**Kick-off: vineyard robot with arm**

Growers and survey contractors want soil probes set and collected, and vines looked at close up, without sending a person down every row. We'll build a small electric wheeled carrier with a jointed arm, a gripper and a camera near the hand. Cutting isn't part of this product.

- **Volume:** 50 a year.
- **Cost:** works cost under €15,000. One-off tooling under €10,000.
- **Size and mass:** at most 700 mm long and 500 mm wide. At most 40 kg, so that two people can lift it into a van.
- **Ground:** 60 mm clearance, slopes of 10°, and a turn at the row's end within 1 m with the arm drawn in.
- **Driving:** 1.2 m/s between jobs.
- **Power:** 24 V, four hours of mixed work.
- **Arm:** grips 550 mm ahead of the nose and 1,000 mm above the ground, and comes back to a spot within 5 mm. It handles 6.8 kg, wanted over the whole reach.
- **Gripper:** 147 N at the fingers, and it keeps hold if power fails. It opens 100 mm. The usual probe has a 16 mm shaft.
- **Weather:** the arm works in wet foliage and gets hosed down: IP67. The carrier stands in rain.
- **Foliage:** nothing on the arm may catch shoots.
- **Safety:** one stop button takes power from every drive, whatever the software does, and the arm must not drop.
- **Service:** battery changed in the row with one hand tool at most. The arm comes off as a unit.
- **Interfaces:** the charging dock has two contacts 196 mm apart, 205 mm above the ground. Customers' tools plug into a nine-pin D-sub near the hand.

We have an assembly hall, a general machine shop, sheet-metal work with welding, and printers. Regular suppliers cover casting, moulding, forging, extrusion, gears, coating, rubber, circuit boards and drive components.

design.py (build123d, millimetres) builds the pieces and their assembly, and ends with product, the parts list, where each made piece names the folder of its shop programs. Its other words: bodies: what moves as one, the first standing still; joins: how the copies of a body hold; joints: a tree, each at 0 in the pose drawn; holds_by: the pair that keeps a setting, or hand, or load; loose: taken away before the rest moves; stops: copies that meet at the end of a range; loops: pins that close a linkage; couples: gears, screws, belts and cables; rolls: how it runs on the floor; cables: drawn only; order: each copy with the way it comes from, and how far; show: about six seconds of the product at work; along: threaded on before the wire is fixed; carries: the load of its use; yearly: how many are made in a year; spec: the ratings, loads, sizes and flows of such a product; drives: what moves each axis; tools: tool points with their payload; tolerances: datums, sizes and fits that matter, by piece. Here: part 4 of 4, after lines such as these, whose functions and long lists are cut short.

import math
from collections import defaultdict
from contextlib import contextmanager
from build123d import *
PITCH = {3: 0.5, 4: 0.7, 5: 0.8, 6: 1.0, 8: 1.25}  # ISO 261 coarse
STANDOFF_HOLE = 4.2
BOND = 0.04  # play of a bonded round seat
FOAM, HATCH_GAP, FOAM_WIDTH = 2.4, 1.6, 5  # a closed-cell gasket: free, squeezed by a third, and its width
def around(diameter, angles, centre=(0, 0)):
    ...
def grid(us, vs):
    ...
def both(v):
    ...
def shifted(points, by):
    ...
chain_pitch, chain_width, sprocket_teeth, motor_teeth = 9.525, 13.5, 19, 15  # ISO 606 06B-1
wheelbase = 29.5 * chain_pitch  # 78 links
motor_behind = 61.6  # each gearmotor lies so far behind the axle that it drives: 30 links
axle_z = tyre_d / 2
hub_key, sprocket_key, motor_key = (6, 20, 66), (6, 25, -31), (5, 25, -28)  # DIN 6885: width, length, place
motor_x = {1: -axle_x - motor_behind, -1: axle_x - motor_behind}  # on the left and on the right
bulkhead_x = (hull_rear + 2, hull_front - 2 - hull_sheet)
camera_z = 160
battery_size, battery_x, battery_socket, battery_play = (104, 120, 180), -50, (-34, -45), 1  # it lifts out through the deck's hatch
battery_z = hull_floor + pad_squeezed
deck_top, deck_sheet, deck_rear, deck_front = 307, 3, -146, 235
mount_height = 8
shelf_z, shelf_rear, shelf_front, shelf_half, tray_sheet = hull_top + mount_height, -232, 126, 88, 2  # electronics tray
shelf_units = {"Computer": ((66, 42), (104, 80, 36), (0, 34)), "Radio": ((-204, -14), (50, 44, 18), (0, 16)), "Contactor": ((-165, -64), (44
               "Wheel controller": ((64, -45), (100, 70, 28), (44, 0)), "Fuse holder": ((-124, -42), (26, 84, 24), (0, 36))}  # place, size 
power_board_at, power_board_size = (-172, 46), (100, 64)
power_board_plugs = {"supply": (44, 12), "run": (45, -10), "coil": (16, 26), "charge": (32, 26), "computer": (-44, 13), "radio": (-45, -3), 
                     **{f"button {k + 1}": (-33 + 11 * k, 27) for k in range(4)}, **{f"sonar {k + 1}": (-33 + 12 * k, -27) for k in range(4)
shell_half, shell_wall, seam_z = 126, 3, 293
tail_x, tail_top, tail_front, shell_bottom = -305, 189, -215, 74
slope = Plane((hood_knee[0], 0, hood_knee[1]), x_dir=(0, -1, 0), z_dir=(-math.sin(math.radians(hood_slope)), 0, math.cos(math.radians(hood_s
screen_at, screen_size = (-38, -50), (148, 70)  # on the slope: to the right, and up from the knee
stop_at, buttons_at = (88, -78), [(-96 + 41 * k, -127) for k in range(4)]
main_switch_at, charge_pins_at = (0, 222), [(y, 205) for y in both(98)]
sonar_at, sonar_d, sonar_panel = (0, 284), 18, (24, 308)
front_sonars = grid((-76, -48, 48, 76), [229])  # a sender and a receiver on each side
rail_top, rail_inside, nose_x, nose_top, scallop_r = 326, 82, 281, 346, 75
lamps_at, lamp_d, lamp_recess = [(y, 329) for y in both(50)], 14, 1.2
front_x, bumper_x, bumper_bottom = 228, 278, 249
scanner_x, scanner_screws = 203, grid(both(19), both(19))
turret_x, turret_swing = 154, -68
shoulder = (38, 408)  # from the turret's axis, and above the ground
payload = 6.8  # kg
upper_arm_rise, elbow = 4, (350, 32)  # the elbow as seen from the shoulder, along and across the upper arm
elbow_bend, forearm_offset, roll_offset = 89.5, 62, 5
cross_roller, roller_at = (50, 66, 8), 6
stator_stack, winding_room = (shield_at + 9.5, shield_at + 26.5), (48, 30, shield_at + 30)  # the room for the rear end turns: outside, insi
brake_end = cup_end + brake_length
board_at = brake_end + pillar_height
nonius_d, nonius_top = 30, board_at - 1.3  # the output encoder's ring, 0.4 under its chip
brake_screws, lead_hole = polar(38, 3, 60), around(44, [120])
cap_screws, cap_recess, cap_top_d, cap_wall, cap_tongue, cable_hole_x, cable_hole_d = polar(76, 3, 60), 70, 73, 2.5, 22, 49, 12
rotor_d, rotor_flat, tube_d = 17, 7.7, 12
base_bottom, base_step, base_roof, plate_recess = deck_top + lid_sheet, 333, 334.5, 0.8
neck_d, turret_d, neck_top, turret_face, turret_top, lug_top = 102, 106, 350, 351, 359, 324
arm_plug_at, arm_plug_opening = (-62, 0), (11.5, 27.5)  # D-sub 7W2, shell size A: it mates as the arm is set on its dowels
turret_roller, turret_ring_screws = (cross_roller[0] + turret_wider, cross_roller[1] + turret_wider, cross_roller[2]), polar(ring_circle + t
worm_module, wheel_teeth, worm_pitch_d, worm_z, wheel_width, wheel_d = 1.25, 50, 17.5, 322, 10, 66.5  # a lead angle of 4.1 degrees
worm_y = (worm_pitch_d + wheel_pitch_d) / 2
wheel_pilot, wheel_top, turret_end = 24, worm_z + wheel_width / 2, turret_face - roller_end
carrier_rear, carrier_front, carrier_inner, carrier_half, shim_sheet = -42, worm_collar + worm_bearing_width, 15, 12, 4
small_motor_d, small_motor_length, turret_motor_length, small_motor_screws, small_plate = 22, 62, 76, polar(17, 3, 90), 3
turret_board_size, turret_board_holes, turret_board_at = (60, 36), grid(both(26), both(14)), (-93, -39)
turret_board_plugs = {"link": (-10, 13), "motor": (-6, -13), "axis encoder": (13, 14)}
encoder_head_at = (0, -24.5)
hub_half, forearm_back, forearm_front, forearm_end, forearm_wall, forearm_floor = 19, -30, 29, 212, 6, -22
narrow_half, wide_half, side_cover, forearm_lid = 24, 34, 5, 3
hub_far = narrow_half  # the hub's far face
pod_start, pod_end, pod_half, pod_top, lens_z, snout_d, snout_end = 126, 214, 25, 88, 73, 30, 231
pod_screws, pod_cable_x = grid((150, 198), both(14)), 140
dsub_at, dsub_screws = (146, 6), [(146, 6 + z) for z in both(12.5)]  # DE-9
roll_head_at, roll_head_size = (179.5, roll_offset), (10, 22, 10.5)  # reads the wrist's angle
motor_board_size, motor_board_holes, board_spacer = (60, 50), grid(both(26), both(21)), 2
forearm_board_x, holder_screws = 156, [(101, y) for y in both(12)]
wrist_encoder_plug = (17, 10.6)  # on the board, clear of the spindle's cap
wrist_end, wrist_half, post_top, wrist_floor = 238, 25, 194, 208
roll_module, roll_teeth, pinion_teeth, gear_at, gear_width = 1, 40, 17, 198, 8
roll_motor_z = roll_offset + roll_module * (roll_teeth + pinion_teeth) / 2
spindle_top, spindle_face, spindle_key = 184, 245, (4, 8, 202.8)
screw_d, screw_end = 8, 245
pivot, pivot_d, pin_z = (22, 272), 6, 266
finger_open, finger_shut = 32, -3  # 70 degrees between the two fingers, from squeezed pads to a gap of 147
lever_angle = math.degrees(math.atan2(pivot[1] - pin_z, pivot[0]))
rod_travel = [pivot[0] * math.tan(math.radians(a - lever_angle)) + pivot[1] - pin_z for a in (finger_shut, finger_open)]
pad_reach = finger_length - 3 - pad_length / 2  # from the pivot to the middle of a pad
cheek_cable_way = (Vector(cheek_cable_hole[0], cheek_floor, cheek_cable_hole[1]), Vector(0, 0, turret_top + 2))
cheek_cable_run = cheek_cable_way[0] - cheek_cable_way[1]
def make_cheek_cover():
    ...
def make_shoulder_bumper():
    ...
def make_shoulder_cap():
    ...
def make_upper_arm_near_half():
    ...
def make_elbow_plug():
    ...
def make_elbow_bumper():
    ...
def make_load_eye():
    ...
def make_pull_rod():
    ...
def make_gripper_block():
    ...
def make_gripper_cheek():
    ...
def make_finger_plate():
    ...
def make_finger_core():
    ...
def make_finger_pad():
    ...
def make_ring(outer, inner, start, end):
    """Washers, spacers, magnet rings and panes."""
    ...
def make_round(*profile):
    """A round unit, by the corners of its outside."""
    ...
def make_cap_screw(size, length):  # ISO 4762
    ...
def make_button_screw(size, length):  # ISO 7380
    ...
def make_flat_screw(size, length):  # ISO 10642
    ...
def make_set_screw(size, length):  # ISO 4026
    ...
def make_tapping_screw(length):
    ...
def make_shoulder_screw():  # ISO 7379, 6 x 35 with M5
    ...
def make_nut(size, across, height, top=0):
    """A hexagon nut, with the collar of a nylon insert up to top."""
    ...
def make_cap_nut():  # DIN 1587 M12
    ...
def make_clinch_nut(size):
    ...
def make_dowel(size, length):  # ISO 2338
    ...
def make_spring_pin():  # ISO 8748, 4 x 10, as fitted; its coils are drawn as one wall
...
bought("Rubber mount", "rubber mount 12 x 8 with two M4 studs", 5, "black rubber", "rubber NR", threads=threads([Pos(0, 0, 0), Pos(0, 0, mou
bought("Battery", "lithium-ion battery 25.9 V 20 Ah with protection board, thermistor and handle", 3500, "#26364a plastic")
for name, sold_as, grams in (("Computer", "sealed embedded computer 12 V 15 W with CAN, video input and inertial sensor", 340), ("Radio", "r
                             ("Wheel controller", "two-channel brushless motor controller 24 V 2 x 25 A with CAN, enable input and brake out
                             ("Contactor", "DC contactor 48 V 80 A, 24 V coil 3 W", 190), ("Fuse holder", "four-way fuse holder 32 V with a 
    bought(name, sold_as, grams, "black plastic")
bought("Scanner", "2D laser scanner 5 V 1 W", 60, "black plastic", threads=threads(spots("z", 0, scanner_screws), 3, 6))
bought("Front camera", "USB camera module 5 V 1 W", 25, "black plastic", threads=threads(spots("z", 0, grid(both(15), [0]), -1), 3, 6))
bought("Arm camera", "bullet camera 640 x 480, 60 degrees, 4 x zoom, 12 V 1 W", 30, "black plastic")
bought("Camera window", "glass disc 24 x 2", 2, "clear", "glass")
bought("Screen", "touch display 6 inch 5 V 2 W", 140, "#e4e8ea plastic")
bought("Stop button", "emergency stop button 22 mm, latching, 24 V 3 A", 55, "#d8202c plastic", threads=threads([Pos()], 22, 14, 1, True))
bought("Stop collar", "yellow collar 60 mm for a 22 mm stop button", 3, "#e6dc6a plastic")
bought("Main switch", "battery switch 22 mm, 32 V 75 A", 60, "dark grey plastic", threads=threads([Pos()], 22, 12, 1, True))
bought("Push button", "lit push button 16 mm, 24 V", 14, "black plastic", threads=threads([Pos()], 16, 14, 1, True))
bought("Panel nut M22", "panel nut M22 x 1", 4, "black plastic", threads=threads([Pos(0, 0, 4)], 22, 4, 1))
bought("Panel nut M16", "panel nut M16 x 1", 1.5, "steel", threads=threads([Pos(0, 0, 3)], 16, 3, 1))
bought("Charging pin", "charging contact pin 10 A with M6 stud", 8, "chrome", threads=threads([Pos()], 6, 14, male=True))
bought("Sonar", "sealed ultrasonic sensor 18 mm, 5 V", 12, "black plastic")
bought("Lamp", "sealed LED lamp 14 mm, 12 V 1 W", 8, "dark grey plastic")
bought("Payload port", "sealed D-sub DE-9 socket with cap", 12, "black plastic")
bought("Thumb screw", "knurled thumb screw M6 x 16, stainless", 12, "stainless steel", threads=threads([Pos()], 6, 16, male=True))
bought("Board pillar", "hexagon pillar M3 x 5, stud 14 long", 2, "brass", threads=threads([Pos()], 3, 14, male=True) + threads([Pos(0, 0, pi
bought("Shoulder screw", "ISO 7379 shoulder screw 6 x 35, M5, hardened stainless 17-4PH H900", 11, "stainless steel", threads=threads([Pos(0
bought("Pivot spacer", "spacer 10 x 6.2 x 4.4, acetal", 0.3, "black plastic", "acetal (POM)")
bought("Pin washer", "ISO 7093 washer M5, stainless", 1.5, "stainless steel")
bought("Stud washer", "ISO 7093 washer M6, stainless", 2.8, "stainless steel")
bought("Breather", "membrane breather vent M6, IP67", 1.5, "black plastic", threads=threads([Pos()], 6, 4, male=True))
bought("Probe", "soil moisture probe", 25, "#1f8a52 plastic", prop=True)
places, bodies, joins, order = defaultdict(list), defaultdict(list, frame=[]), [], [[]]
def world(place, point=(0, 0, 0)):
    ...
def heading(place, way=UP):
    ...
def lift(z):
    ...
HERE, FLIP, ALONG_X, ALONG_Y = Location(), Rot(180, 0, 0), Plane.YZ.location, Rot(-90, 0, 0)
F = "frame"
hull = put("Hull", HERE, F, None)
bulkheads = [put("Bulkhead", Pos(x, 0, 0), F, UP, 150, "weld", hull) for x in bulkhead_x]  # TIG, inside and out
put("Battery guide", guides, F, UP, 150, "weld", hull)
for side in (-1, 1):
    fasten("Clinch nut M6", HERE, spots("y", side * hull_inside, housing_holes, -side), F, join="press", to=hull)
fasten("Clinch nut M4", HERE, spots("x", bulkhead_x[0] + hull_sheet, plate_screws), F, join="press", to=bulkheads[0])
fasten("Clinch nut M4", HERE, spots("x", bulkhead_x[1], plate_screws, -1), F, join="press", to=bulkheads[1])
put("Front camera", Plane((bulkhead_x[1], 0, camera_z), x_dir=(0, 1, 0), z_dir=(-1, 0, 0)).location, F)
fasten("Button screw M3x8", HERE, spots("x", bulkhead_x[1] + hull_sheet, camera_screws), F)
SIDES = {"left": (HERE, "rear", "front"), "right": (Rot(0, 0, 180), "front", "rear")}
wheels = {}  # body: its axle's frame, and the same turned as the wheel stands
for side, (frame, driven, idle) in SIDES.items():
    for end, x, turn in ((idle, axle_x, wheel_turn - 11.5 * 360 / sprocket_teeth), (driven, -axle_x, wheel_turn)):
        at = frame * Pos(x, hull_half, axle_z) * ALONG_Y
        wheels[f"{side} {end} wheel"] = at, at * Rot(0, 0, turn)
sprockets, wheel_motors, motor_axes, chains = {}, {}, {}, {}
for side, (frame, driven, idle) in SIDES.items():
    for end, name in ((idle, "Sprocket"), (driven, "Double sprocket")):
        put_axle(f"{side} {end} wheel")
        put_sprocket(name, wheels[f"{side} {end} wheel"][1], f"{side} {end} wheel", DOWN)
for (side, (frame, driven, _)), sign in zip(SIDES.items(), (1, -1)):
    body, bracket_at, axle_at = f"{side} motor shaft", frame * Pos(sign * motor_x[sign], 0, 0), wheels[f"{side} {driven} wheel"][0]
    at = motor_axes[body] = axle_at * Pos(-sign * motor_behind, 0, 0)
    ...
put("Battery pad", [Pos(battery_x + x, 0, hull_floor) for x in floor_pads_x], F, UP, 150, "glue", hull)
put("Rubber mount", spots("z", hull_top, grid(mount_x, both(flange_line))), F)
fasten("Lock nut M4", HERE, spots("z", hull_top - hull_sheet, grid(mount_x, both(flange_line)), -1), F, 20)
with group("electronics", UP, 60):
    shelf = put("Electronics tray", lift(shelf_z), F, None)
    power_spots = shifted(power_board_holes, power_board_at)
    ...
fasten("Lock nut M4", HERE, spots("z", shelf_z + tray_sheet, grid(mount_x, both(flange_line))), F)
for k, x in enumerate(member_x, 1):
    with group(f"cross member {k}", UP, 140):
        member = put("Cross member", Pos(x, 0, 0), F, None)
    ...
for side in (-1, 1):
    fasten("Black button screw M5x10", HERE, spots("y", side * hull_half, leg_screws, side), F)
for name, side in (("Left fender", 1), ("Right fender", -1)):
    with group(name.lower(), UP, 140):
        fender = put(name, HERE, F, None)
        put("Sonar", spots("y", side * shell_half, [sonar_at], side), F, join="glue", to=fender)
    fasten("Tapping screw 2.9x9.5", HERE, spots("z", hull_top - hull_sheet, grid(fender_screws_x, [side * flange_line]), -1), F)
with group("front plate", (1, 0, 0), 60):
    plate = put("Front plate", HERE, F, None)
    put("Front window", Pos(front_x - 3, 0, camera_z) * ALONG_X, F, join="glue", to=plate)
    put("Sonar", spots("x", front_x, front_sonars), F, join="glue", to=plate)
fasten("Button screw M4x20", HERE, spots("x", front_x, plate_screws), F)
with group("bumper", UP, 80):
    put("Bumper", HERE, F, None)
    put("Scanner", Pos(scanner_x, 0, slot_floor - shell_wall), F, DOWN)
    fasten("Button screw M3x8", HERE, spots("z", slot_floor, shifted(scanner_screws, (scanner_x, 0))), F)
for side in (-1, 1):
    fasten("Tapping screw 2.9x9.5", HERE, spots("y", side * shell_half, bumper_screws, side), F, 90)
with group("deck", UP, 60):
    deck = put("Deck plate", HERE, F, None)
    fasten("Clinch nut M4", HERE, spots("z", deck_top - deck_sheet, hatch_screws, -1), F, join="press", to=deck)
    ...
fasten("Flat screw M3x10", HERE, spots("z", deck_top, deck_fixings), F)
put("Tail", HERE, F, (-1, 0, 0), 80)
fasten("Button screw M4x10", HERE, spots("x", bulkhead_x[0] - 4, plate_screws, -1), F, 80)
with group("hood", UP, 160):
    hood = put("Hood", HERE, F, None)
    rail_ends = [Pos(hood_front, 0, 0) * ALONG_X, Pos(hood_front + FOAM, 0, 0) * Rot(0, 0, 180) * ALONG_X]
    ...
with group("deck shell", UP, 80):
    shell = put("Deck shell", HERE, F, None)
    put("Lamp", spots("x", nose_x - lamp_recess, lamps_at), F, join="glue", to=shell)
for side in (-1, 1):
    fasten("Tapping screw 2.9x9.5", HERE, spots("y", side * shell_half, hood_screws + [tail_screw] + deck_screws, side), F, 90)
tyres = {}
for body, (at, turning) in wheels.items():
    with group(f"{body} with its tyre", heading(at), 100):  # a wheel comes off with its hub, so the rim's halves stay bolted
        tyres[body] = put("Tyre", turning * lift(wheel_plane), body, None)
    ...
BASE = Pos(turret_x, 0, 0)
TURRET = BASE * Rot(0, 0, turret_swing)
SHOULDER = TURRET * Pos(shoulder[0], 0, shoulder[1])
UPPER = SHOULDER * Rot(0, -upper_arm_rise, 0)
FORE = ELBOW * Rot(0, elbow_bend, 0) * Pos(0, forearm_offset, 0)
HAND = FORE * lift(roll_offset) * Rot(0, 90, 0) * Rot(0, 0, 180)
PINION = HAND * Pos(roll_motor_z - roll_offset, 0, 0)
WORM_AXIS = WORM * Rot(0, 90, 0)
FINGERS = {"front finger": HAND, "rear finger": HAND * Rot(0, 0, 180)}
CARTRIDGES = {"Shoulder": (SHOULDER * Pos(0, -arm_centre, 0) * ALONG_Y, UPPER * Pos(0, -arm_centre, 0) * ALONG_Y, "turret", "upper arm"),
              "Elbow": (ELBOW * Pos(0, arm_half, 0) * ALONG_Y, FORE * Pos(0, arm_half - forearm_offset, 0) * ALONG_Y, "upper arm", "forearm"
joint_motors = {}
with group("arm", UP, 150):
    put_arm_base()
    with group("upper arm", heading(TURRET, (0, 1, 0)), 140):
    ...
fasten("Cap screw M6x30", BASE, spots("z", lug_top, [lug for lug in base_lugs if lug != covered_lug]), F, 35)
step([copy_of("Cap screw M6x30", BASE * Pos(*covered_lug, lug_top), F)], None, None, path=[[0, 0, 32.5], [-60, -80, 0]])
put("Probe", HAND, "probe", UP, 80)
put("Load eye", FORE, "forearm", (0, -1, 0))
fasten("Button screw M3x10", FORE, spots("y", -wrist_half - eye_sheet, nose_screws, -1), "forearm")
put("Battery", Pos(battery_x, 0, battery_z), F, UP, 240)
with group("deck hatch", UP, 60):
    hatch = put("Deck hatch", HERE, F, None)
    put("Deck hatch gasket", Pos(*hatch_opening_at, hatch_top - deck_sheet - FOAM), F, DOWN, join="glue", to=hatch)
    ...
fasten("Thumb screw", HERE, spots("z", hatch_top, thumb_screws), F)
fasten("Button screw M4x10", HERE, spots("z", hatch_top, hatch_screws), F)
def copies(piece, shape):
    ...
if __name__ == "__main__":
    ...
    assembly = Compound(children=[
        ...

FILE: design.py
        *copies("Gripper block", make_gripper_block()),  # Gripper block
        *copies("Pull rod", make_pull_rod()),  # Pull rod
        *copies("Finger core", make_finger_core()),  # Finger core
        *copies("Finger plate", make_finger_plate()),  # Finger plate
        *copies("Finger pad", make_finger_pad()),  # Finger pad
        *copies("Gripper cheek", make_gripper_cheek()),  # Gripper cheek
        *copies("Upper arm near half", make_upper_arm_near_half()),  # Upper arm near half
        *copies("Elbow plug", make_elbow_plug()),  # Elbow plug
        *copies("Elbow bumper", make_elbow_bumper()),  # Elbow bumper
        *copies("Shoulder cap", make_shoulder_cap()),  # Shoulder cap
        *copies("Cheek cover", make_cheek_cover()),  # Cheek cover
        *copies("Shoulder bumper", make_shoulder_bumper()),  # Shoulder bumper
        *copies("Load eye", make_load_eye()),  # Load eye
        *copies("Front camera", make_front_camera()),  # Front camera
        *copies("Axle bearing inner", make_inner_ring(20, 42, 12)),  # Axle bearing inner
        *copies("Axle bearing outer", make_outer_ring(20, 42, 12)),  # Axle bearing outer
        *copies("Axle seal", make_lip_seal(*SEALS["Axle seal"])),  # Axle seal
        *copies("Circlip", make_circlip()),  # Circlip
        *copies("Sprocket key", make_key(sprocket_key)),  # Sprocket key
        *copies("Hub key", make_key(hub_key)),  # Hub key
        *copies("Sprocket", make_sprocket("Sprocket")),  # Sprocket
        *copies("Double sprocket", make_sprocket("Double sprocket")),  # Double sprocket
        *copies("Motor sprocket", make_sprocket("Motor sprocket")),  # Motor sprocket
        *copies("Wheel motor", make_wheel_motor()),  # Wheel motor
        *copies("Wheel motor shaft", make_wheel_motor_shaft()),  # Wheel motor shaft
        *copies("Chain", make_chain(sprocket_teeth, wheelbase)),  # Chain
        *copies("Motor chain", make_chain(motor_teeth, motor_behind)),  # Motor chain
        *copies("Battery", make_battery()),  # Battery
        *copies("Stop washer", make_ring(12, 6.4, 0, HATCH_GAP)),  # Stop washer
        *copies("Rubber mount", make_round((0, -9), (4, -9), (4, 0), (12, 0), (12, mount_height), (4, mount_height), (4, mount_height + 9), (0, mount_height + 9))),  # Rubber mount
        *copies("Computer", make_shelf_unit("Computer")),  # Computer
        *copies("Radio", make_shelf_unit("Radio")),  # Radio
        *copies("Contactor", make_shelf_unit("Contactor")),  # Contactor
        *copies("Wheel controller", make_shelf_unit("Wheel controller")),  # Wheel controller
        *copies("Fuse holder", make_shelf_unit("Fuse holder")),  # Fuse holder
        *copies("Sonar", make_round((0, -14), (sonar_d, -14), (sonar_d, 0), (22, 0), (22, 2, 1), (15, 2), (15, 1), (0, 1))),  # Sonar
        *copies("Scanner", make_scanner()),  # Scanner
        *copies("Thumb screw", make_round((0, -16), (6, -16, 0.6), (6, 0), (11, 0), (11, 11), (14, 11), (14, 17, 1), (0, 17))),  # Thumb screw
        *copies("Screen", make_screen()),  # Screen
        *copies("Stop collar", make_ring(60, 22.3, 0, 1)),  # Stop collar
        *copies("Stop button", make_stop_button()),  # Stop button
        *copies("Panel nut M22", make_nut(22, 26, 4)),  # Panel nut M22
        *copies("Push button", make_round((0, -24), (15, -24), (15, -14), (16, -14), (16, 0), (19, 0), (19, 2, 0.6), (13, 2), (13, 3.5, 0.5), (0, 3.5))),  # Push button
        *copies("Panel nut M16", make_nut(16, 18, 3)),  # Panel nut M16
        *copies("Main switch", make_main_switch()),  # Main switch
        *copies("Charging pin", make_round((0, -14), (6, -14), (6, 0), (11, 0), (11, 2), (6, 2), (6, 15, 1.5), (0, 15))),  # Charging pin
        *copies("Stud washer", make_ring(18, 6.4, 0, 1.6)),  # Stud washer
        *copies("Lamp", make_round((0, -16), (lamp_d, -16), (lamp_d, 0), (17, 0), (17, 2, 0.6), (12, 2), (12, 0.5), (0, 0.5))),  # Lamp
        *copies("Tyre", make_tyre()),  # Tyre
        *copies("Rim", make_rim()),  # Rim
        *copies("Hub washer", make_ring(35, 13, 0, 5)),  # Hub washer
        *copies("Cap nut", make_cap_nut()),  # Cap nut
        *copies("Worm", make_worm()),  # Worm
        *copies("Worm wheel", make_worm_wheel()),  # Worm wheel
        *copies("Worm bearing inner", make_inner_ring(12, 21, 5)),  # Worm bearing inner
        *copies("Worm bearing outer", make_outer_ring(12, 21, 5)),  # Worm bearing outer
        *copies("Turret motor", make_small_motor(turret_motor_length)),  # Turret motor
        *copies("Turret motor shaft", make_small_motor_shaft()),  # Turret motor shaft
        *copies("Joint bearing inner", make_roller_inner(*cross_roller)),  # Joint bearing inner
        *copies("Joint bearing outer", make_roller_outer(*cross_roller)),  # Joint bearing outer
        *copies("Joint seal", make_lip_seal(*SEALS["Joint seal"])),  # Joint seal
        *copies("Turret bearing inner", make_roller_inner(*turret_roller)),  # Turret bearing inner
        *copies("Turret bearing outer", make_roller_outer(*turret_roller)),  # Turret bearing outer
        *copies("Turret seal", make_lip_seal(*SEALS["Turret seal"])),  # Turret seal
        *copies("Turret bush", make_cable_bush(11.9, 19)),  # Turret bush
        *copies("Turret magnet ring", make_ring(54, 44, 0, 2)),  # Turret magnet ring
        *copies("Encoder head", make_box((10, 22, 3.5), grid([0], both(8)), 3, 3.5)),  # Encoder head
        *copies("Arm plug", make_arm_plug()),  # Arm plug
        *copies("Arm socket", make_arm_socket()),  # Arm socket
        *copies("Board spacer", make_ring(6, 3.2, 0, board_spacer)),  # Board spacer
        *copies("Wrist encoder head", make_box(roll_head_size, grid([0], both(8)), 3, 6)),  # Wrist encoder head
        *copies("Wrist bearing inner", make_inner_ring(30, 42, 7)),  # Wrist bearing inner
        *copies("Wrist bearing outer", make_outer_ring(30, 42, 7)),  # Wrist bearing outer
        *copies("Wrist seal", make_lip_seal(*SEALS["Wrist seal"])),  # Wrist seal
        *copies("Spindle key", make_key(spindle_key)),  # Spindle key
        *copies("Thrust bearing inner", make_ring(15.8, 8, 0, 2.45)),  # Thrust bearing inner
        *copies("Thrust bearing outer", make_ring(16, 8.2, 2.55, 5)),  # Thrust bearing outer
        *copies("Wrist magnet ring", make_ring(33, 24, 0, 2.5)),  # Wrist magnet ring
        *copies("Grip motor", make_small_motor()),  # Grip motor
        *copies("Grip motor shaft", make_small_motor_shaft()),  # Grip motor shaft
        *copies("Thrust washer", make_ring(16, 8, 0, 0.8)),  # Thrust washer
        *copies("Slip ring", make_round((5.2, -3), (12.5, -3), (12.5, -24), (0, -24), (0, -10), (5.2, -10))),  # Slip ring
        *copies("Slip ring rotor", make_round((0, 0), (9, 0), (9, -2), (5, -2), (5, -9.9), (0, -9.9))),  # Slip ring rotor
        *copies("Roll motor", make_small_motor()),  # Roll motor
        *copies("Roll motor shaft", make_small_motor_shaft()),  # Roll motor shaft
        *copies("Payload port", make_dsub()),  # Payload port
        *copies("Arm camera", make_round((0, -42), (19, -42), (19, 0, 1), (0, 0))),  # Arm camera
        *copies("Camera window", make_ring(24, 0, 0, 2)),  # Camera window
        *copies("Cable bush", make_cable_bush(12.5, 3)),  # Cable bush
        *copies("Elbow flexspline", make_flexspline()),  # Elbow flexspline
        *copies("Elbow circular spline", make_circular_spline()),  # Elbow circular spline
        *copies("Spring pin", make_spring_pin()),  # Spring pin
        *copies("Grease seal", make_lip_seal(*SEALS["Grease seal"])),  # Grease seal

        *copies("Rotor bearing inner", make_inner_ring(17, 26, 5)),  # Rotor bearing inner
        *copies("Rotor bearing outer", make_outer_ring(17, 26, 5)),  # Rotor bearing outer
        *copies("Rotor", make_ring(29.2, 20 + BOND, *stator_stack)),  # Rotor
        *copies("Elbow wave generator", make_wave_generator()),  # Elbow wave generator
        *copies("Stator", make_stator()),  # Stator
        *copies("Brake", make_brake()),  # Brake
        *copies("Brake hub", make_brake_hub()),  # Brake hub
        *copies("Board pillar", make_board_pillar()),  # Board pillar
        *copies("Output magnet ring", make_ring(nonius_d, tube_d + BOND, nonius_top - 2, nonius_top)),  # Output magnet ring
        *copies("Housing O-ring", make_o_ring(72, 2)),  # Housing O-ring
        *copies("Long cable bush", make_cable_bush(12.5, hub_far - hub_half + forearm_wall)),  # Long cable bush
        *copies("Rod O-ring", make_o_ring(11.5, 2)),  # Rod O-ring
        *copies("Pivot spacer", make_ring(10, 6.2, 0, 4.4)),  # Pivot spacer
        *copies("Shoulder screw", make_shoulder_screw()),  # Shoulder screw
        *copies("Pin washer", make_ring(15, 5.3, 0, 1.2)),  # Pin washer
        *copies("Plug O-ring", make_o_ring(48, 2)),  # Plug O-ring
        *copies("Shoulder flexspline", make_flexspline()),  # Shoulder flexspline
        *copies("Shoulder circular spline", make_circular_spline()),  # Shoulder circular spline
        *copies("Shoulder wave generator", make_wave_generator()),  # Shoulder wave generator
        *copies("Breather", make_round((0, -4), (6, -4, 0.6), (6, 0), (11, 0), (11, 11, 2), (0, 11))),  # Breather
        *copies("Probe", make_probe()),  # Probe
        *copies("Black button screw M5x10", make_button_screw(5, 10)),  # Black button screw M5x10
        *copies("Black screw M3x10", make_cap_screw(3, 10)),  # Black screw M3x10
        *copies("Black screw M3x25", make_cap_screw(3, 25)),  # Black screw M3x25
        *copies("Black screw M3x8", make_cap_screw(3, 8)),  # Black screw M3x8
        *copies("Black screw M4x10", make_cap_screw(4, 10)),  # Black screw M4x10
        *copies("Black screw M4x25", make_cap_screw(4, 25)),  # Black screw M4x25
        *copies("Black screw M4x30", make_cap_screw(4, 30)),  # Black screw M4x30
        *copies("Black screw M5x12", make_cap_screw(5, 12)),  # Black screw M5x12
        *copies("Button screw M3x10", make_button_screw(3, 10)),  # Button screw M3x10
        *copies("Button screw M3x25", make_button_screw(3, 25)),  # Button screw M3x25
        *copies("Button screw M3x5", make_button_screw(3, 5)),  # Button screw M3x5
        *copies("Button screw M3x6", make_button_screw(3, 6)),  # Button screw M3x6
        *copies("Button screw M3x8", make_button_screw(3, 8)),  # Button screw M3x8
        *copies("Button screw M4x10", make_button_screw(4, 10)),  # Button screw M4x10
        *copies("Button screw M4x16", make_button_screw(4, 16)),  # Button screw M4x16
        *copies("Button screw M4x20", make_button_screw(4, 20)),  # Button screw M4x20
        *copies("Button screw M4x8", make_button_screw(4, 8)),  # Button screw M4x8
        *copies("Button screw M5x12", make_button_screw(5, 12)),  # Button screw M5x12
        *copies("Button screw M6x12", make_button_screw(6, 12)),  # Button screw M6x12
        *copies("Cap screw M3x10", make_cap_screw(3, 10)),  # Cap screw M3x10
        *copies("Cap screw M3x20", make_cap_screw(3, 20)),  # Cap screw M3x20
        *copies("Cap screw M3x6", make_cap_screw(3, 6)),  # Cap screw M3x6
        *copies("Cap screw M3x8", make_cap_screw(3, 8)),  # Cap screw M3x8
        *copies("Cap screw M4x12", make_cap_screw(4, 12)),  # Cap screw M4x12
        *copies("Cap screw M4x16", make_cap_screw(4, 16)),  # Cap screw M4x16
        *copies("Cap screw M4x35", make_cap_screw(4, 35)),  # Cap screw M4x35
        *copies("Cap screw M6x16", make_cap_screw(6, 16)),  # Cap screw M6x16
        *copies("Cap screw M6x30", make_cap_screw(6, 30)),  # Cap screw M6x30
        *copies("Cap screw M8x16", make_cap_screw(8, 16)),  # Cap screw M8x16
        *copies("Clinch nut M3", make_clinch_nut(3)),  # Clinch nut M3
        *copies("Clinch nut M4", make_clinch_nut(4)),  # Clinch nut M4
        *copies("Clinch nut M5", make_clinch_nut(5)),  # Clinch nut M5
        *copies("Clinch nut M6", make_clinch_nut(6)),  # Clinch nut M6
        *copies("Dowel 4x10", make_dowel(4, 10)),  # Dowel 4x10
        *copies("Dowel 5x12", make_dowel(5, 12)),  # Dowel 5x12
        *copies("Flat screw M3x10", make_flat_screw(3, 10)),  # Flat screw M3x10
        *copies("Flat screw M3x12", make_flat_screw(3, 12)),  # Flat screw M3x12
        *copies("Flat screw M3x6", make_flat_screw(3, 6)),  # Flat screw M3x6
        *copies("Flat screw M3x8", make_flat_screw(3, 8)),  # Flat screw M3x8
        *copies("Flat screw M4x12", make_flat_screw(4, 12)),  # Flat screw M4x12
        *copies("Flat screw M5x16", make_flat_screw(5, 16)),  # Flat screw M5x16
        *copies("Lock nut M3", make_nut(3, 5.5, 2.4, 4)),  # Lock nut M3
        *copies("Lock nut M4", make_nut(4, 7, 3.2, 5)),  # Lock nut M4
        *copies("Lock nut M5", make_nut(5, 8, 4.7, 6.2)),  # Lock nut M5
        *copies("Nut M6", make_nut(6, 10, 5.2)),  # Nut M6
        *copies("Set screw M3x4", make_set_screw(3, 4)),  # Set screw M3x4
        *copies("Set screw M5x8", make_set_screw(5, 8)),  # Set screw M5x8
        *copies("Standoff M3x8", make_ring(STANDOFF_HOLE, 3, 0, 8)),  # Standoff M3x8
        *copies("Tapping screw 2.9x13", make_tapping_screw(13)),  # Tapping screw 2.9x13
        *copies("Tapping screw 2.9x9.5", make_tapping_screw(9.5)),  # Tapping screw 2.9x9.5
    ])

ARM_AXIS = heading(TURRET, (0, -1, 0))
FINGER_AXES = {body: heading(frame, (0, 1, 0)) for body, frame in FINGERS.items()}


def hinge(name, on, moves, place, axis=None, **more):
    return {"name": name, "type": "hinge", "on": on, "moves": moves, "at": world(place), "axis": axis or heading(place), **more}


def geared(name, ratio):
    return {"follows": f"{name.lower()} rotor", "drive": name.lower(), "ratio": ratio, "between": [f"{name} wave generator-1", f"{name} flexspline-1"], "unit": True}


# ================================================================ cables
# Supply rails
#   24 V, 60 A    battery - 60 A fuse - main switch - 80 A contactor: the drives' rail, to the wheel controller (2 x 20 A) and the arm's fuse
#   24 V, 19 A    drives' rail - 20 A fuse - two 30 A contacts of the arm's plug - 3 x 0.5 mm2 a pole - three contacts a pole on each joint board; 12 A with every axis at its rating
#   24 V, 4 A     main switch - 10 A fuse - power board: converters; 1 A fuse - stop button - RUN; precharge relay - 23 ohm - drives' rail
#   24 V, 0.6 A   RUN - the coils of contactor and precharge relay, and the watchdog's transistor; the wheel controller's enable input, and the brakes and gate drivers of shoulder and elbow
#   29.4 V, 4 A   charging pins - the power board's diode, which keeps them dead - 5 A fuse - battery
#   12 V, 3 A     power board - computer and lamps; the arm camera and the payload port have their own from the forearm's motor board
#   5 V, 3 A      power board - radio and sonars; screen, scanner and front camera have it over USB from the computer
# Drives, brakes and sensors
#   wheel motors, their encoders and brakes     wheel controller, set to 2 x 20 A, with two brake outputs; one hybrid cable each
#   turret motor, its encoder, turret encoder   turret board in the arm's base, one bridge held to 1.8 A
#   shoulder and elbow motors, brakes           a joint board each: three-phase bridge of 8 A, brake switch; Hall sensors in the stator, and a chip over the output's nonius ring
#   roll and grip motors, wrist encoder         motor board in the forearm, bridges held to 1.03 A and 1.25 A; the grip motor through the slip ring; the grip finds its zero at the open stop
#   arm camera and payload port                 forearm's motor board, then the data cable; all boards and the wheel controller hang on the computer's CAN bus
#   stop button                                 opens RUN: contactor and precharge relay drop, and without RUN the gate drivers and brakes lose their supply too; a suppressor on each board takes
#                                               what a falling arm returns until its brakes close; the power board reads the drives' rail, and won't start on a welded contactor
#   push buttons, sonars, lamps                 inputs and outputs of the power board
# A lead of several cores is drawn as one, and without its plug

cables = []
RED, BLACK_CORE, GREY_CORE = "red plastic", "black rubber", "grey plastic"
TRUNK = [(3, GREY_CORE, (1.45, 0)), (2.6, RED, (-1.05, 1.35)), (2.6, BLACK_CORE, (-1.05, -1.35))]  # CAN, video and RUN; 24 V; return: as they lie together
PAIR = [(1.4, RED, (0.7, 0)), (1.4, BLACK_CORE, (-0.7, 0))]


def on(body, frame, *points):
    return [(body, (frame * Pos(*p)).position) for p in points]


def loom(cores, radius, corners, flat=0):
    """Cores (diameter, finish, place in the bundle) that run together past corners (body, point), bent to a radius; side by side at the first few stations."""
    ways = [(b - a).normalized() for (_, a), (_, b) in zip(corners, corners[1:])]
    across = Plane((0, 0, 0), z_dir=ways[0]).x_dir
    stations = [(*corners[0], ways[0], across)]
    for (body, point), before, after in zip(corners[1:], ways, ways[1:]):
        angle = before.get_angle(after)
        reach = radius * math.tan(math.radians(angle / 2))
        stations.append((body, point - before * reach, before, across))
        if angle > 0.01:
            across = across.rotate(Axis((0, 0, 0), before.cross(after)), angle)
            stations.append((body, point + after * reach, after, across))
    stations.append((*corners[-1], ways[-1], across))
    for d, finish, place in cores:
        offsets = [(0, 2.1 * place[1])] * flat + [place] * len(stations)
        cables.append({"d": d, "finish": finish, "through": [[body, rounded(p + side * u + way.cross(side) * v), rounded(way)] for (body, p, way, side), (u, v) in zip(stations, offsets)]})


def rounded(vector):
    return [round(v, 3) for v in vector]


def lead(d, finish, *corners, body=F, frame=HERE):
    loom([(d, finish, (0, 0))], 3.3 * d, on(body, frame, *corners))


def socket(unit, place, height):
    """The corners that bring a lead down into a unit's row of sockets."""
    (x, y), size, _ = shelf_units[unit]
    x, y = (x + place, y) if size[0] >= size[1] else (x, y + place)
    return [(x, y, height), (x, y, shelf_z + tray_sheet + size[2] - 5)]


def plug(name, height, pin=(0, 0)):
    """The corners that bring a lead down onto a plug of the power board."""
    x, y = shifted(shifted([pin], power_board_plugs[name]), power_board_at)[0]
    return [(x, y, height), (x, y, shelf_z + 9.6)]


def under_slope(at, depth, run):
    return [world(slope.location, (*at, -depth)), world(slope.location, (*at, -depth - run))]


def forward(y, height, start=-112):
    """The corners that bring a lead forward past the battery, which stays free to lift out."""
    return [(start, y, height), (16, y, height)]


def arm_socket(pin, height):
    x, y = turret_x + arm_plug_at[0], arm_plug_at[1] + pin
    return [(x, y, height), (x, y, deck_top - deck_sheet - 8)]


for pin, colour, place in ((-5, BLACK_CORE, -18), (5, RED, -12)):  # their plug is pulled before the battery is lifted
    x, y = battery_x + battery_socket[0], battery_socket[1] + pin
    lead(5, colour, (x, y, battery_z + battery_size[2] + 8), (x, y, 288), *socket("Fuse holder", place, 288))
lead(5, RED, *socket("Fuse holder", -6, 260)[::-1], (-152, -22, 260), (-236, -7, 250), (-256, -5, 222), (tail_x + 32, -5, 222))
lead(5, RED, (tail_x + 32, 0, 227), (-258, 0, 227), (-240, -17, 252), (-215, -36, 284), *socket("Contactor", -11, 284))
lead(5, RED, *socket("Contactor", 11, 283)[::-1], *forward(-80, 283), *socket("Wheel controller", -22, 283))
lead(5, BLACK_CORE, *socket("Fuse holder", -24, 264)[::-1], *forward(-74, 264, -90), *socket("Wheel controller", -16, 264))
lead(6, BLACK_CORE, (motor_x[1], -60, axle_z + 25), (motor_x[1], -60, 196), (-150, -76, 196), (140, -76, 196), (140, -76, 270), *socket("Wheel controller", 26, 270))
lead(6, BLACK_CORE, (motor_x[-1], 60, axle_z + 25), (motor_x[-1], 60, 196), (140, -20, 196), (140, -20, 277), *socket("Wheel controller", 18, 277))
lead(3, GREY_CORE, *socket("Wheel controller", -2, 266)[::-1], *socket("Computer", -2, 266))
lead(2.6, RED, *socket("Contactor", 6, 279)[::-1], *socket("Fuse holder", 0, 279))
for place, colour, y, pin in ((4, RED, 71, -9), (8, BLACK_CORE, 68, 9)):
    lead(2.6, colour, *socket("Fuse holder", place, 271)[::-1], *forward(y, 271), *arm_socket(pin, 271))
lead(3, GREY_CORE, *socket("Computer", 10, 275)[::-1], *arm_socket(2, 275))
lead(3, GREY_CORE, *plug("run", 278)[::-1], *forward(68, 278), *arm_socket(-2, 278))
lead(3, GREY_CORE, *plug("run", 283, (0, 3))[::-1], *forward(68, 283), *socket("Wheel controller", -8, 283))
lead(2.5, RED, *socket("Contactor", -5, 276)[::-1], *socket("Fuse holder", 13, 276))
for place, colour, pin, height in ((17, RED, -4, 253), (21, BLACK_CORE, 0, 256), (25, RED, 4, 259)):
    lead(2.5, colour, *socket("Fuse holder", place, height)[::-1], *plug("supply", height, (0, pin)))
lead(3, BLACK_CORE, *socket("Contactor", 0, 289)[::-1], *plug("coil", 289))
lead(3, BLACK_CORE, *plug("computer", 266)[::-1], *forward(76, 266), *socket("Computer", -26, 266))
lead(3, BLACK_CORE, *plug("radio", 247)[::-1], *socket("Radio", 10, 247))
lead(3, GREY_CORE, *socket("Radio", -4, 272)[::-1], *forward(80, 272), *socket("Computer", -21, 272))
lead(3, BLACK_CORE, *under_slope(stop_at, 41, 12), *plug("stop", 246))
lead(3, GREY_CORE, *under_slope(screen_at, 15.5, 16), *forward(80, 280), *socket("Computer", -16, 280))
for k, at in enumerate(buttons_at):
    x, y, z = under_slope(at, 24, 8)[1]
    lead(2, BLACK_CORE, *under_slope(at, 24, 8), (-258, y, z), (-236, y, 262), *plug(f"button {k + 1}", 262))
for (y, z), colour in zip(charge_pins_at, (RED, BLACK_CORE)):
    side = math.copysign(1, y)
    lead(3, colour, (tail_x + 14, y, z), (-272, y, z), (-256, side * 86, 232), (-240, side * 60, 256), *plug("charge", 256, (2 * side, 0)))
for side, name in ((1, "sonar 1"), (-1, "sonar 2")):
    lead(3, BLACK_CORE, (sonar_at[0], side * (shell_half - 14), sonar_at[1]), (sonar_at[0], side * 87, sonar_at[1]), (-140, side * 87, 288), *plug(name, 288))
for y, z in front_sonars:
    side, height = math.copysign(1, y), 291 + abs(y) / 30
    lead(2, BLACK_CORE, (front_x - 14, y, z), (196, y, z), (146, side * 84, 240), (120, side * 86, height), (-140, side * 86, height), *plug(f"sonar {3 + (y < 0)}", height))
for (y, z), name in zip(lamps_at, ("lamp 1", "lamp 2")):
    side = math.copysign(1, y)
    loom(PAIR, 6, on(F, HERE, (nose_x - lamp_recess - 16, y, z), (255, y, z), (214, side * 104, 313), (110, side * 106, 313), (96, side * 106, 296), (70, side * 83, 296), (-140, side * 83, 296), *plug(name, 296)))
lead(4, GREY_CORE, (scanner_x - 23, 0, 262), (150, 0, 262), (128, 20, 270), *socket("Computer", 28, 270))
lead(3, GREY_CORE, (bulkhead_x[1] - 16, 0, camera_z), (181, 0, camera_z), (181, 0, 225), (132, 34, 276), *socket("Computer", 20, 276))

# The arm's trunk begins at its plug. It twists in the duct's standpipe and the turret's bush, and in the cartridges' tubes; its contacts go into their housings on the bench, after threading.
SHOULDER_OUT, SHOULDER_IN = CARTRIDGES["Shoulder"][:2]
ELBOW_OUT, ELBOW_IN = CARTRIDGES["Elbow"][:2]
bend_r, duct_z = 10.5, base_bottom + 1.6
link_in = [(0, 0, board_at + 8.3), (-18, -10, board_at + 5)]
link_out = [(27, 0, board_at - 3.3), (36, 0, board_at - 3.3), (cable_hole_x, 0, board_at - 20)]
loom(TRUNK, bend_r, on(F, BASE, (arm_plug_at[0] + 6.3, 0, duct_z), (0, 0, duct_z))
     + on("turret", TURRET, (0, 0, turret_end), tuple(cheek_cable_way[1]), tuple(cheek_cable_way[0] + cheek_cable_run * 0.18), (shoulder[0], -57, shoulder[1]))
     + on("turret", SHOULDER_OUT, (0, 0, 10)) + on("upper arm", SHOULDER_IN, *link_in), flat=3)
loom(TRUNK, bend_r, on("upper arm", SHOULDER_IN, *link_out)
     + on("upper arm", UPPER, (cable_hole_x, 4, 0), (84, 4, 18), (140, 4, 38.5), (322, 4, 38.5), (elbow[0], 4, elbow[1]))
     + on("upper arm", ELBOW_OUT, (0, 0, 10)) + on("forearm", ELBOW_IN, *link_in))
forearm_board_top, motor_tail = forearm_floor + board_spacer + 1.6, post_top - small_plate - small_motor_length
loom(TRUNK, bend_r, on("forearm", ELBOW_IN, *link_out[:2], (cable_hole_x, 0, board_at - 26))
     + on("forearm", FORE, (cable_hole_x, -2, 0), (72, -2, -4), (92, -12, -11), (108, -12, -11), (119, -2, -14), (127, 0, forearm_board_top + 1.4)))
for frame, body in ((SHOULDER_IN, "upper arm"), (ELBOW_IN, "forearm")):
    lead(3, BLACK_CORE, (*lead_hole[0], stator_stack[1] + 3), (*lead_hole[0], board_at), body=body, frame=frame)
    lead(1.5, BLACK_CORE, *[(*around(48, [240])[0], z) for z in (brake_end, board_at)], body=body, frame=frame)
base_board_top = deck_top + 9.6
link, motor_plug, encoder_plug = shifted(list(turret_board_plugs.values()), turret_board_at)
loom(TRUNK, bend_r, on(F, BASE, (arm_plug_at[0] - 5, 0, base_bottom + 5), (link[0], 0, base_board_top + 2), (link[0], link[1] + 4, base_board_top + 2)))
motor_end = carrier_rear - small_plate - turret_motor_length + 5
lead(2, BLACK_CORE, (motor_end, worm_y - small_motor_d / 2, worm_z), (motor_end, 14, worm_z), (motor_end, -10, 331), (*motor_plug, 331), (*motor_plug, base_board_top), frame=BASE)
lead(1.5, BLACK_CORE, (-11, encoder_head_at[1], base_bottom + 1.2), (-48, encoder_head_at[1], base_bottom + 1.2), (-58, encoder_plug[1], 328), (*encoder_plug, 328), (*encoder_plug, base_board_top), frame=BASE)
wrist_plug = shifted([wrist_encoder_plug], (forearm_board_x, 0))[0]
for d, corners in ((2, [(motor_tail + 7, 11, roll_motor_z), (motor_tail + 7, 17.7, roll_motor_z), (136, 17.7, 0), (145, 19.5, -10), (145, 19.5, forearm_board_top)]),
                   (2, [(spindle_top - small_plate - small_motor_length - 24, 0, roll_offset), (84, 0, roll_offset), (84, -13, 2), (112, -14, -3), (145, -19.5, -6), (145, -19.5, forearm_board_top)]),
                   (2, [(snout_end - 47, 0, lens_z), (pod_cable_x, 0, lens_z), (pod_cable_x, 0, 52), (pod_cable_x + 6, -16, 48), (160, -18, 10), (166, -20.5, -4), (166, -20.5, forearm_board_top)]),
                   (1.5, [(roll_head_at[0], 22, roll_head_at[1] - 11), (roll_head_at[0], 22, -10), (wrist_plug[0], wrist_plug[1] + 2, -12)]),
                   (2, [(dsub_at[0], wide_half - 10, dsub_at[1]), (dsub_at[0], 16, dsub_at[1]), (166, 20, 0), (166, 20, forearm_board_top)])):
    lead(d, BLACK_CORE, *corners, body="forearm", frame=FORE)
grip_tail = spindle_top - small_plate - small_motor_length
lead(1.2, BLACK_CORE, (4.5, 0, grip_tail - 1.5), (9, 0, grip_tail), body="hand", frame=HAND)

product = {
    "name": "Vineyard carrier with five-axis arm",
    "yearly": 50,
    "pieces": pieces,
    "bodies": dict(bodies),
    "joins": joins,

    "joints": [
        *[hinge(body, F, body, at, [0, 1, 0]) for body, (at, _) in wheels.items()],
        *[hinge(body, F, body, at, [0, 1, 0]) for body, at in motor_axes.items()],
        # The controller ends the ranges of turret, shoulder and elbow, by their absolute encoders.
        hinge("turret", F, "turret", TURRET * lift(turret_face), range=[-180 - turret_swing, 180 - turret_swing]),
        hinge("worm", F, "worm", WORM_AXIS),
        hinge("shoulder", "turret", "upper arm", SHOULDER, ARM_AXIS, range=[-40, 130]),
        hinge("shoulder rotor", "upper arm", "shoulder rotor", SHOULDER, ARM_AXIS),
        hinge("elbow", "upper arm", "forearm", FORE, ARM_AXIS, range=[-45, 165]),
        hinge("elbow rotor", "forearm", "elbow rotor", FORE, ARM_AXIS),
        hinge("wrist", "forearm", "hand", HAND * lift(wrist_end)),
        hinge("roll pinion", "forearm", "roll pinion", PINION * lift(gear_at)),
        hinge("grip screw", "hand", "grip screw", HAND * lift(199)),
        {"name": "grip", "type": "slide", "on": "hand", "moves": "pull rod", "at": world(HAND, (0, 0, pin_z)), "axis": heading(HAND), "range": [round(t, 2) for t in rod_travel]},
        *[hinge(body, "hand", body, frame * Pos(pivot[0], 0, pivot[1]), FINGER_AXES[body]) for body, frame in FINGERS.items()],
        {"name": "probe", "type": "slide", "on": "hand", "moves": "probe", "at": world(HAND, (0, 0, 380)), "axis": heading(HAND), "range": [0, 60], "loose": True,
         "holds_by": ["Finger pad-1", "Probe-1"]},
    ],
    "stops": [{"joint": "grip", "at": round(t, 2), "between": ["Shoulder screw-3", "Gripper cheek-1"]} for t in rod_travel],
    "loops": [{"type": "slot", "between": [body, "pull rod"], "at": world(HAND, (0, 0, pin_z)), "axis": FINGER_AXES[body],
               "along": heading(frame, (math.cos(math.radians(lever_angle)), 0, math.sin(math.radians(lever_angle))))} for body, frame in FINGERS.items()],
    "couples": [
        *[{"follows": f"{side} {idle} wheel", "drive": f"{side} {driven} wheel", "between": [sprockets[f"{side} {idle} wheel"], sprockets[f"{side} {driven} wheel"]], "belt": chains[side]}
          for side, (_, driven, idle) in SIDES.items()],
        *[{"follows": f"{side} motor shaft", "drive": f"{side} {driven} wheel", "between": [sprockets[f"{side} motor shaft"], sprockets[f"{side} {driven} wheel"]], "belt": chains[f"{side} motor shaft"]}
          for side, (_, driven, _) in SIDES.items()],
        {"follows": "worm", "drive": "turret", "ratio": wheel_teeth, "between": ["Worm-1", "Worm wheel-1"]},
        geared("Shoulder", 160),
        geared("Elbow", 120),
        {"follows": "roll pinion", "drive": "wrist", "ratio": -roll_teeth / pinion_teeth, "between": ["Roll pinion-1", "Roll gear-1"]},
        {"follows": "grip screw", "drive": "grip", "ratio": -360 / PITCH[screw_d], "between": ["Lead screw-1", "Pull rod-1"]},
    ],
    "rolls": {"along": [1, 0, 0], "wheels": [[body, tyre] for body, tyre in tyres.items()]},
    "drives": [
        # motor 0.64 N m at 10 A, gearhead and chain 88%; the brake gives 7 N m a side, and the controller brakes no harder
        *[{"joint": body, "by": by, "rated": 14, "peak": 28, "speed": 720, "brake": True} for body, by in wheel_motors.items()],
        # gearmotor 1.38 N m at 1.4 A; the greased worm gives 32% at a friction of 0.14, locks itself down to 0.07, and has the gearhead and the shorted motor behind it
        {"joint": "turret", "by": ["Turret motor-1", "Turret motor shaft-1"], "rated": 22, "peak": 28, "speed": 20},
        # motors 0.65 N m, reducers 75%; the shoulder's rating is its reducer's limit of average torque, and the peaks are the reducers' repeated peaks
        {"joint": "shoulder", "by": joint_motors["Shoulder"], "rated": 64, "peak": 120, "speed": 24, "brake": True},
        {"joint": "elbow", "by": joint_motors["Elbow"], "rated": 58, "peak": 110, "speed": 40, "brake": True},
        # motor 0.021 N m at 1 A, gearhead 72%; the bridge's 1.03 A hold the gearhead to 3.6 N m
        {"joint": "wrist", "by": ["Roll motor-1", "Roll motor shaft-1"], "rated": 6, "peak": 8, "speed": 90},
        # motor 0.021 N m at 1 A, gearhead 74%, thread friction 0.15 in MoS2 grease; the screw locks itself, and 1450 N on the rod give 147 N at the pads
        {"joint": "grip", "by": ["Grip motor-1", "Grip motor shaft-1"], "rated": 1600, "peak": 2000, "speed": 2.1},
    ],
    # Load chart in kg, at 80% of the tipping load. The controller weighs the load by the shoulder's current, reads the slope from its inertial sensor, and keeps the arm within the chart.
    #   reach from the turret's axis     300    500    770      on a slope of 10 degrees    300    500    770
    #   within 60 degrees of ahead       6.8    3.8    2.2                                  2.8    1.6    0.7
    #   abeam                            6.8    6.8    5.4                                  4.0    3.0    2.4
    #   within 60 degrees of the tail    6.8    6.8    6.0                                  6.8    5.9    3.1
    # On a slope the chart holds with the tool up to 700 high. Above that the controller works out the tipping load from the joints' angles, and draws the reach in to stay at 80%.
    # Until tests have confirmed the chart, and then this sum, it keeps the tool below 700 on a slope.
    # The brakes stop the carrier at 0.3 g, and it stays level to 0.47 g with the arm as drawn. With a load, or with the arm ahead, it creeps at 0.3 m/s.
    "tools": [{"on": "Gripper block-1", "at": world(HAND, (0, 0, pivot[1] + pad_reach)), "payload_kg": payload}],
    "carries": [{"on": ["Load eye-1"], "newtons": round(9.81 * payload)}],
    "cables": cables,
    "order": order[0],
    "tolerances": {"together": [["Gripper block", "Gripper cheek"]]},
    "show": [
        {"move": {"shoulder": 30, "elbow": 25}, "seconds": 1},
        {"move": {"roll": 350, "turret": 68}, "seconds": 1.5},
        {"move": {"turret": 136, "wrist": 180}, "seconds": 1.5},
        {"move": {"shoulder": 0, "elbow": 0}, "seconds": 1},
        {"move": {"grip": 12}, "seconds": 1},
    ],
    "spec": {"grams": 33900, "volts": 24, "run_hours": 4,
             "work": [{"drive": "grip", "by": "motor", "out": "front finger", "travel": finger_open - finger_shut, "newtons": 147 * pad_reach, "rated": 1600}]},
}
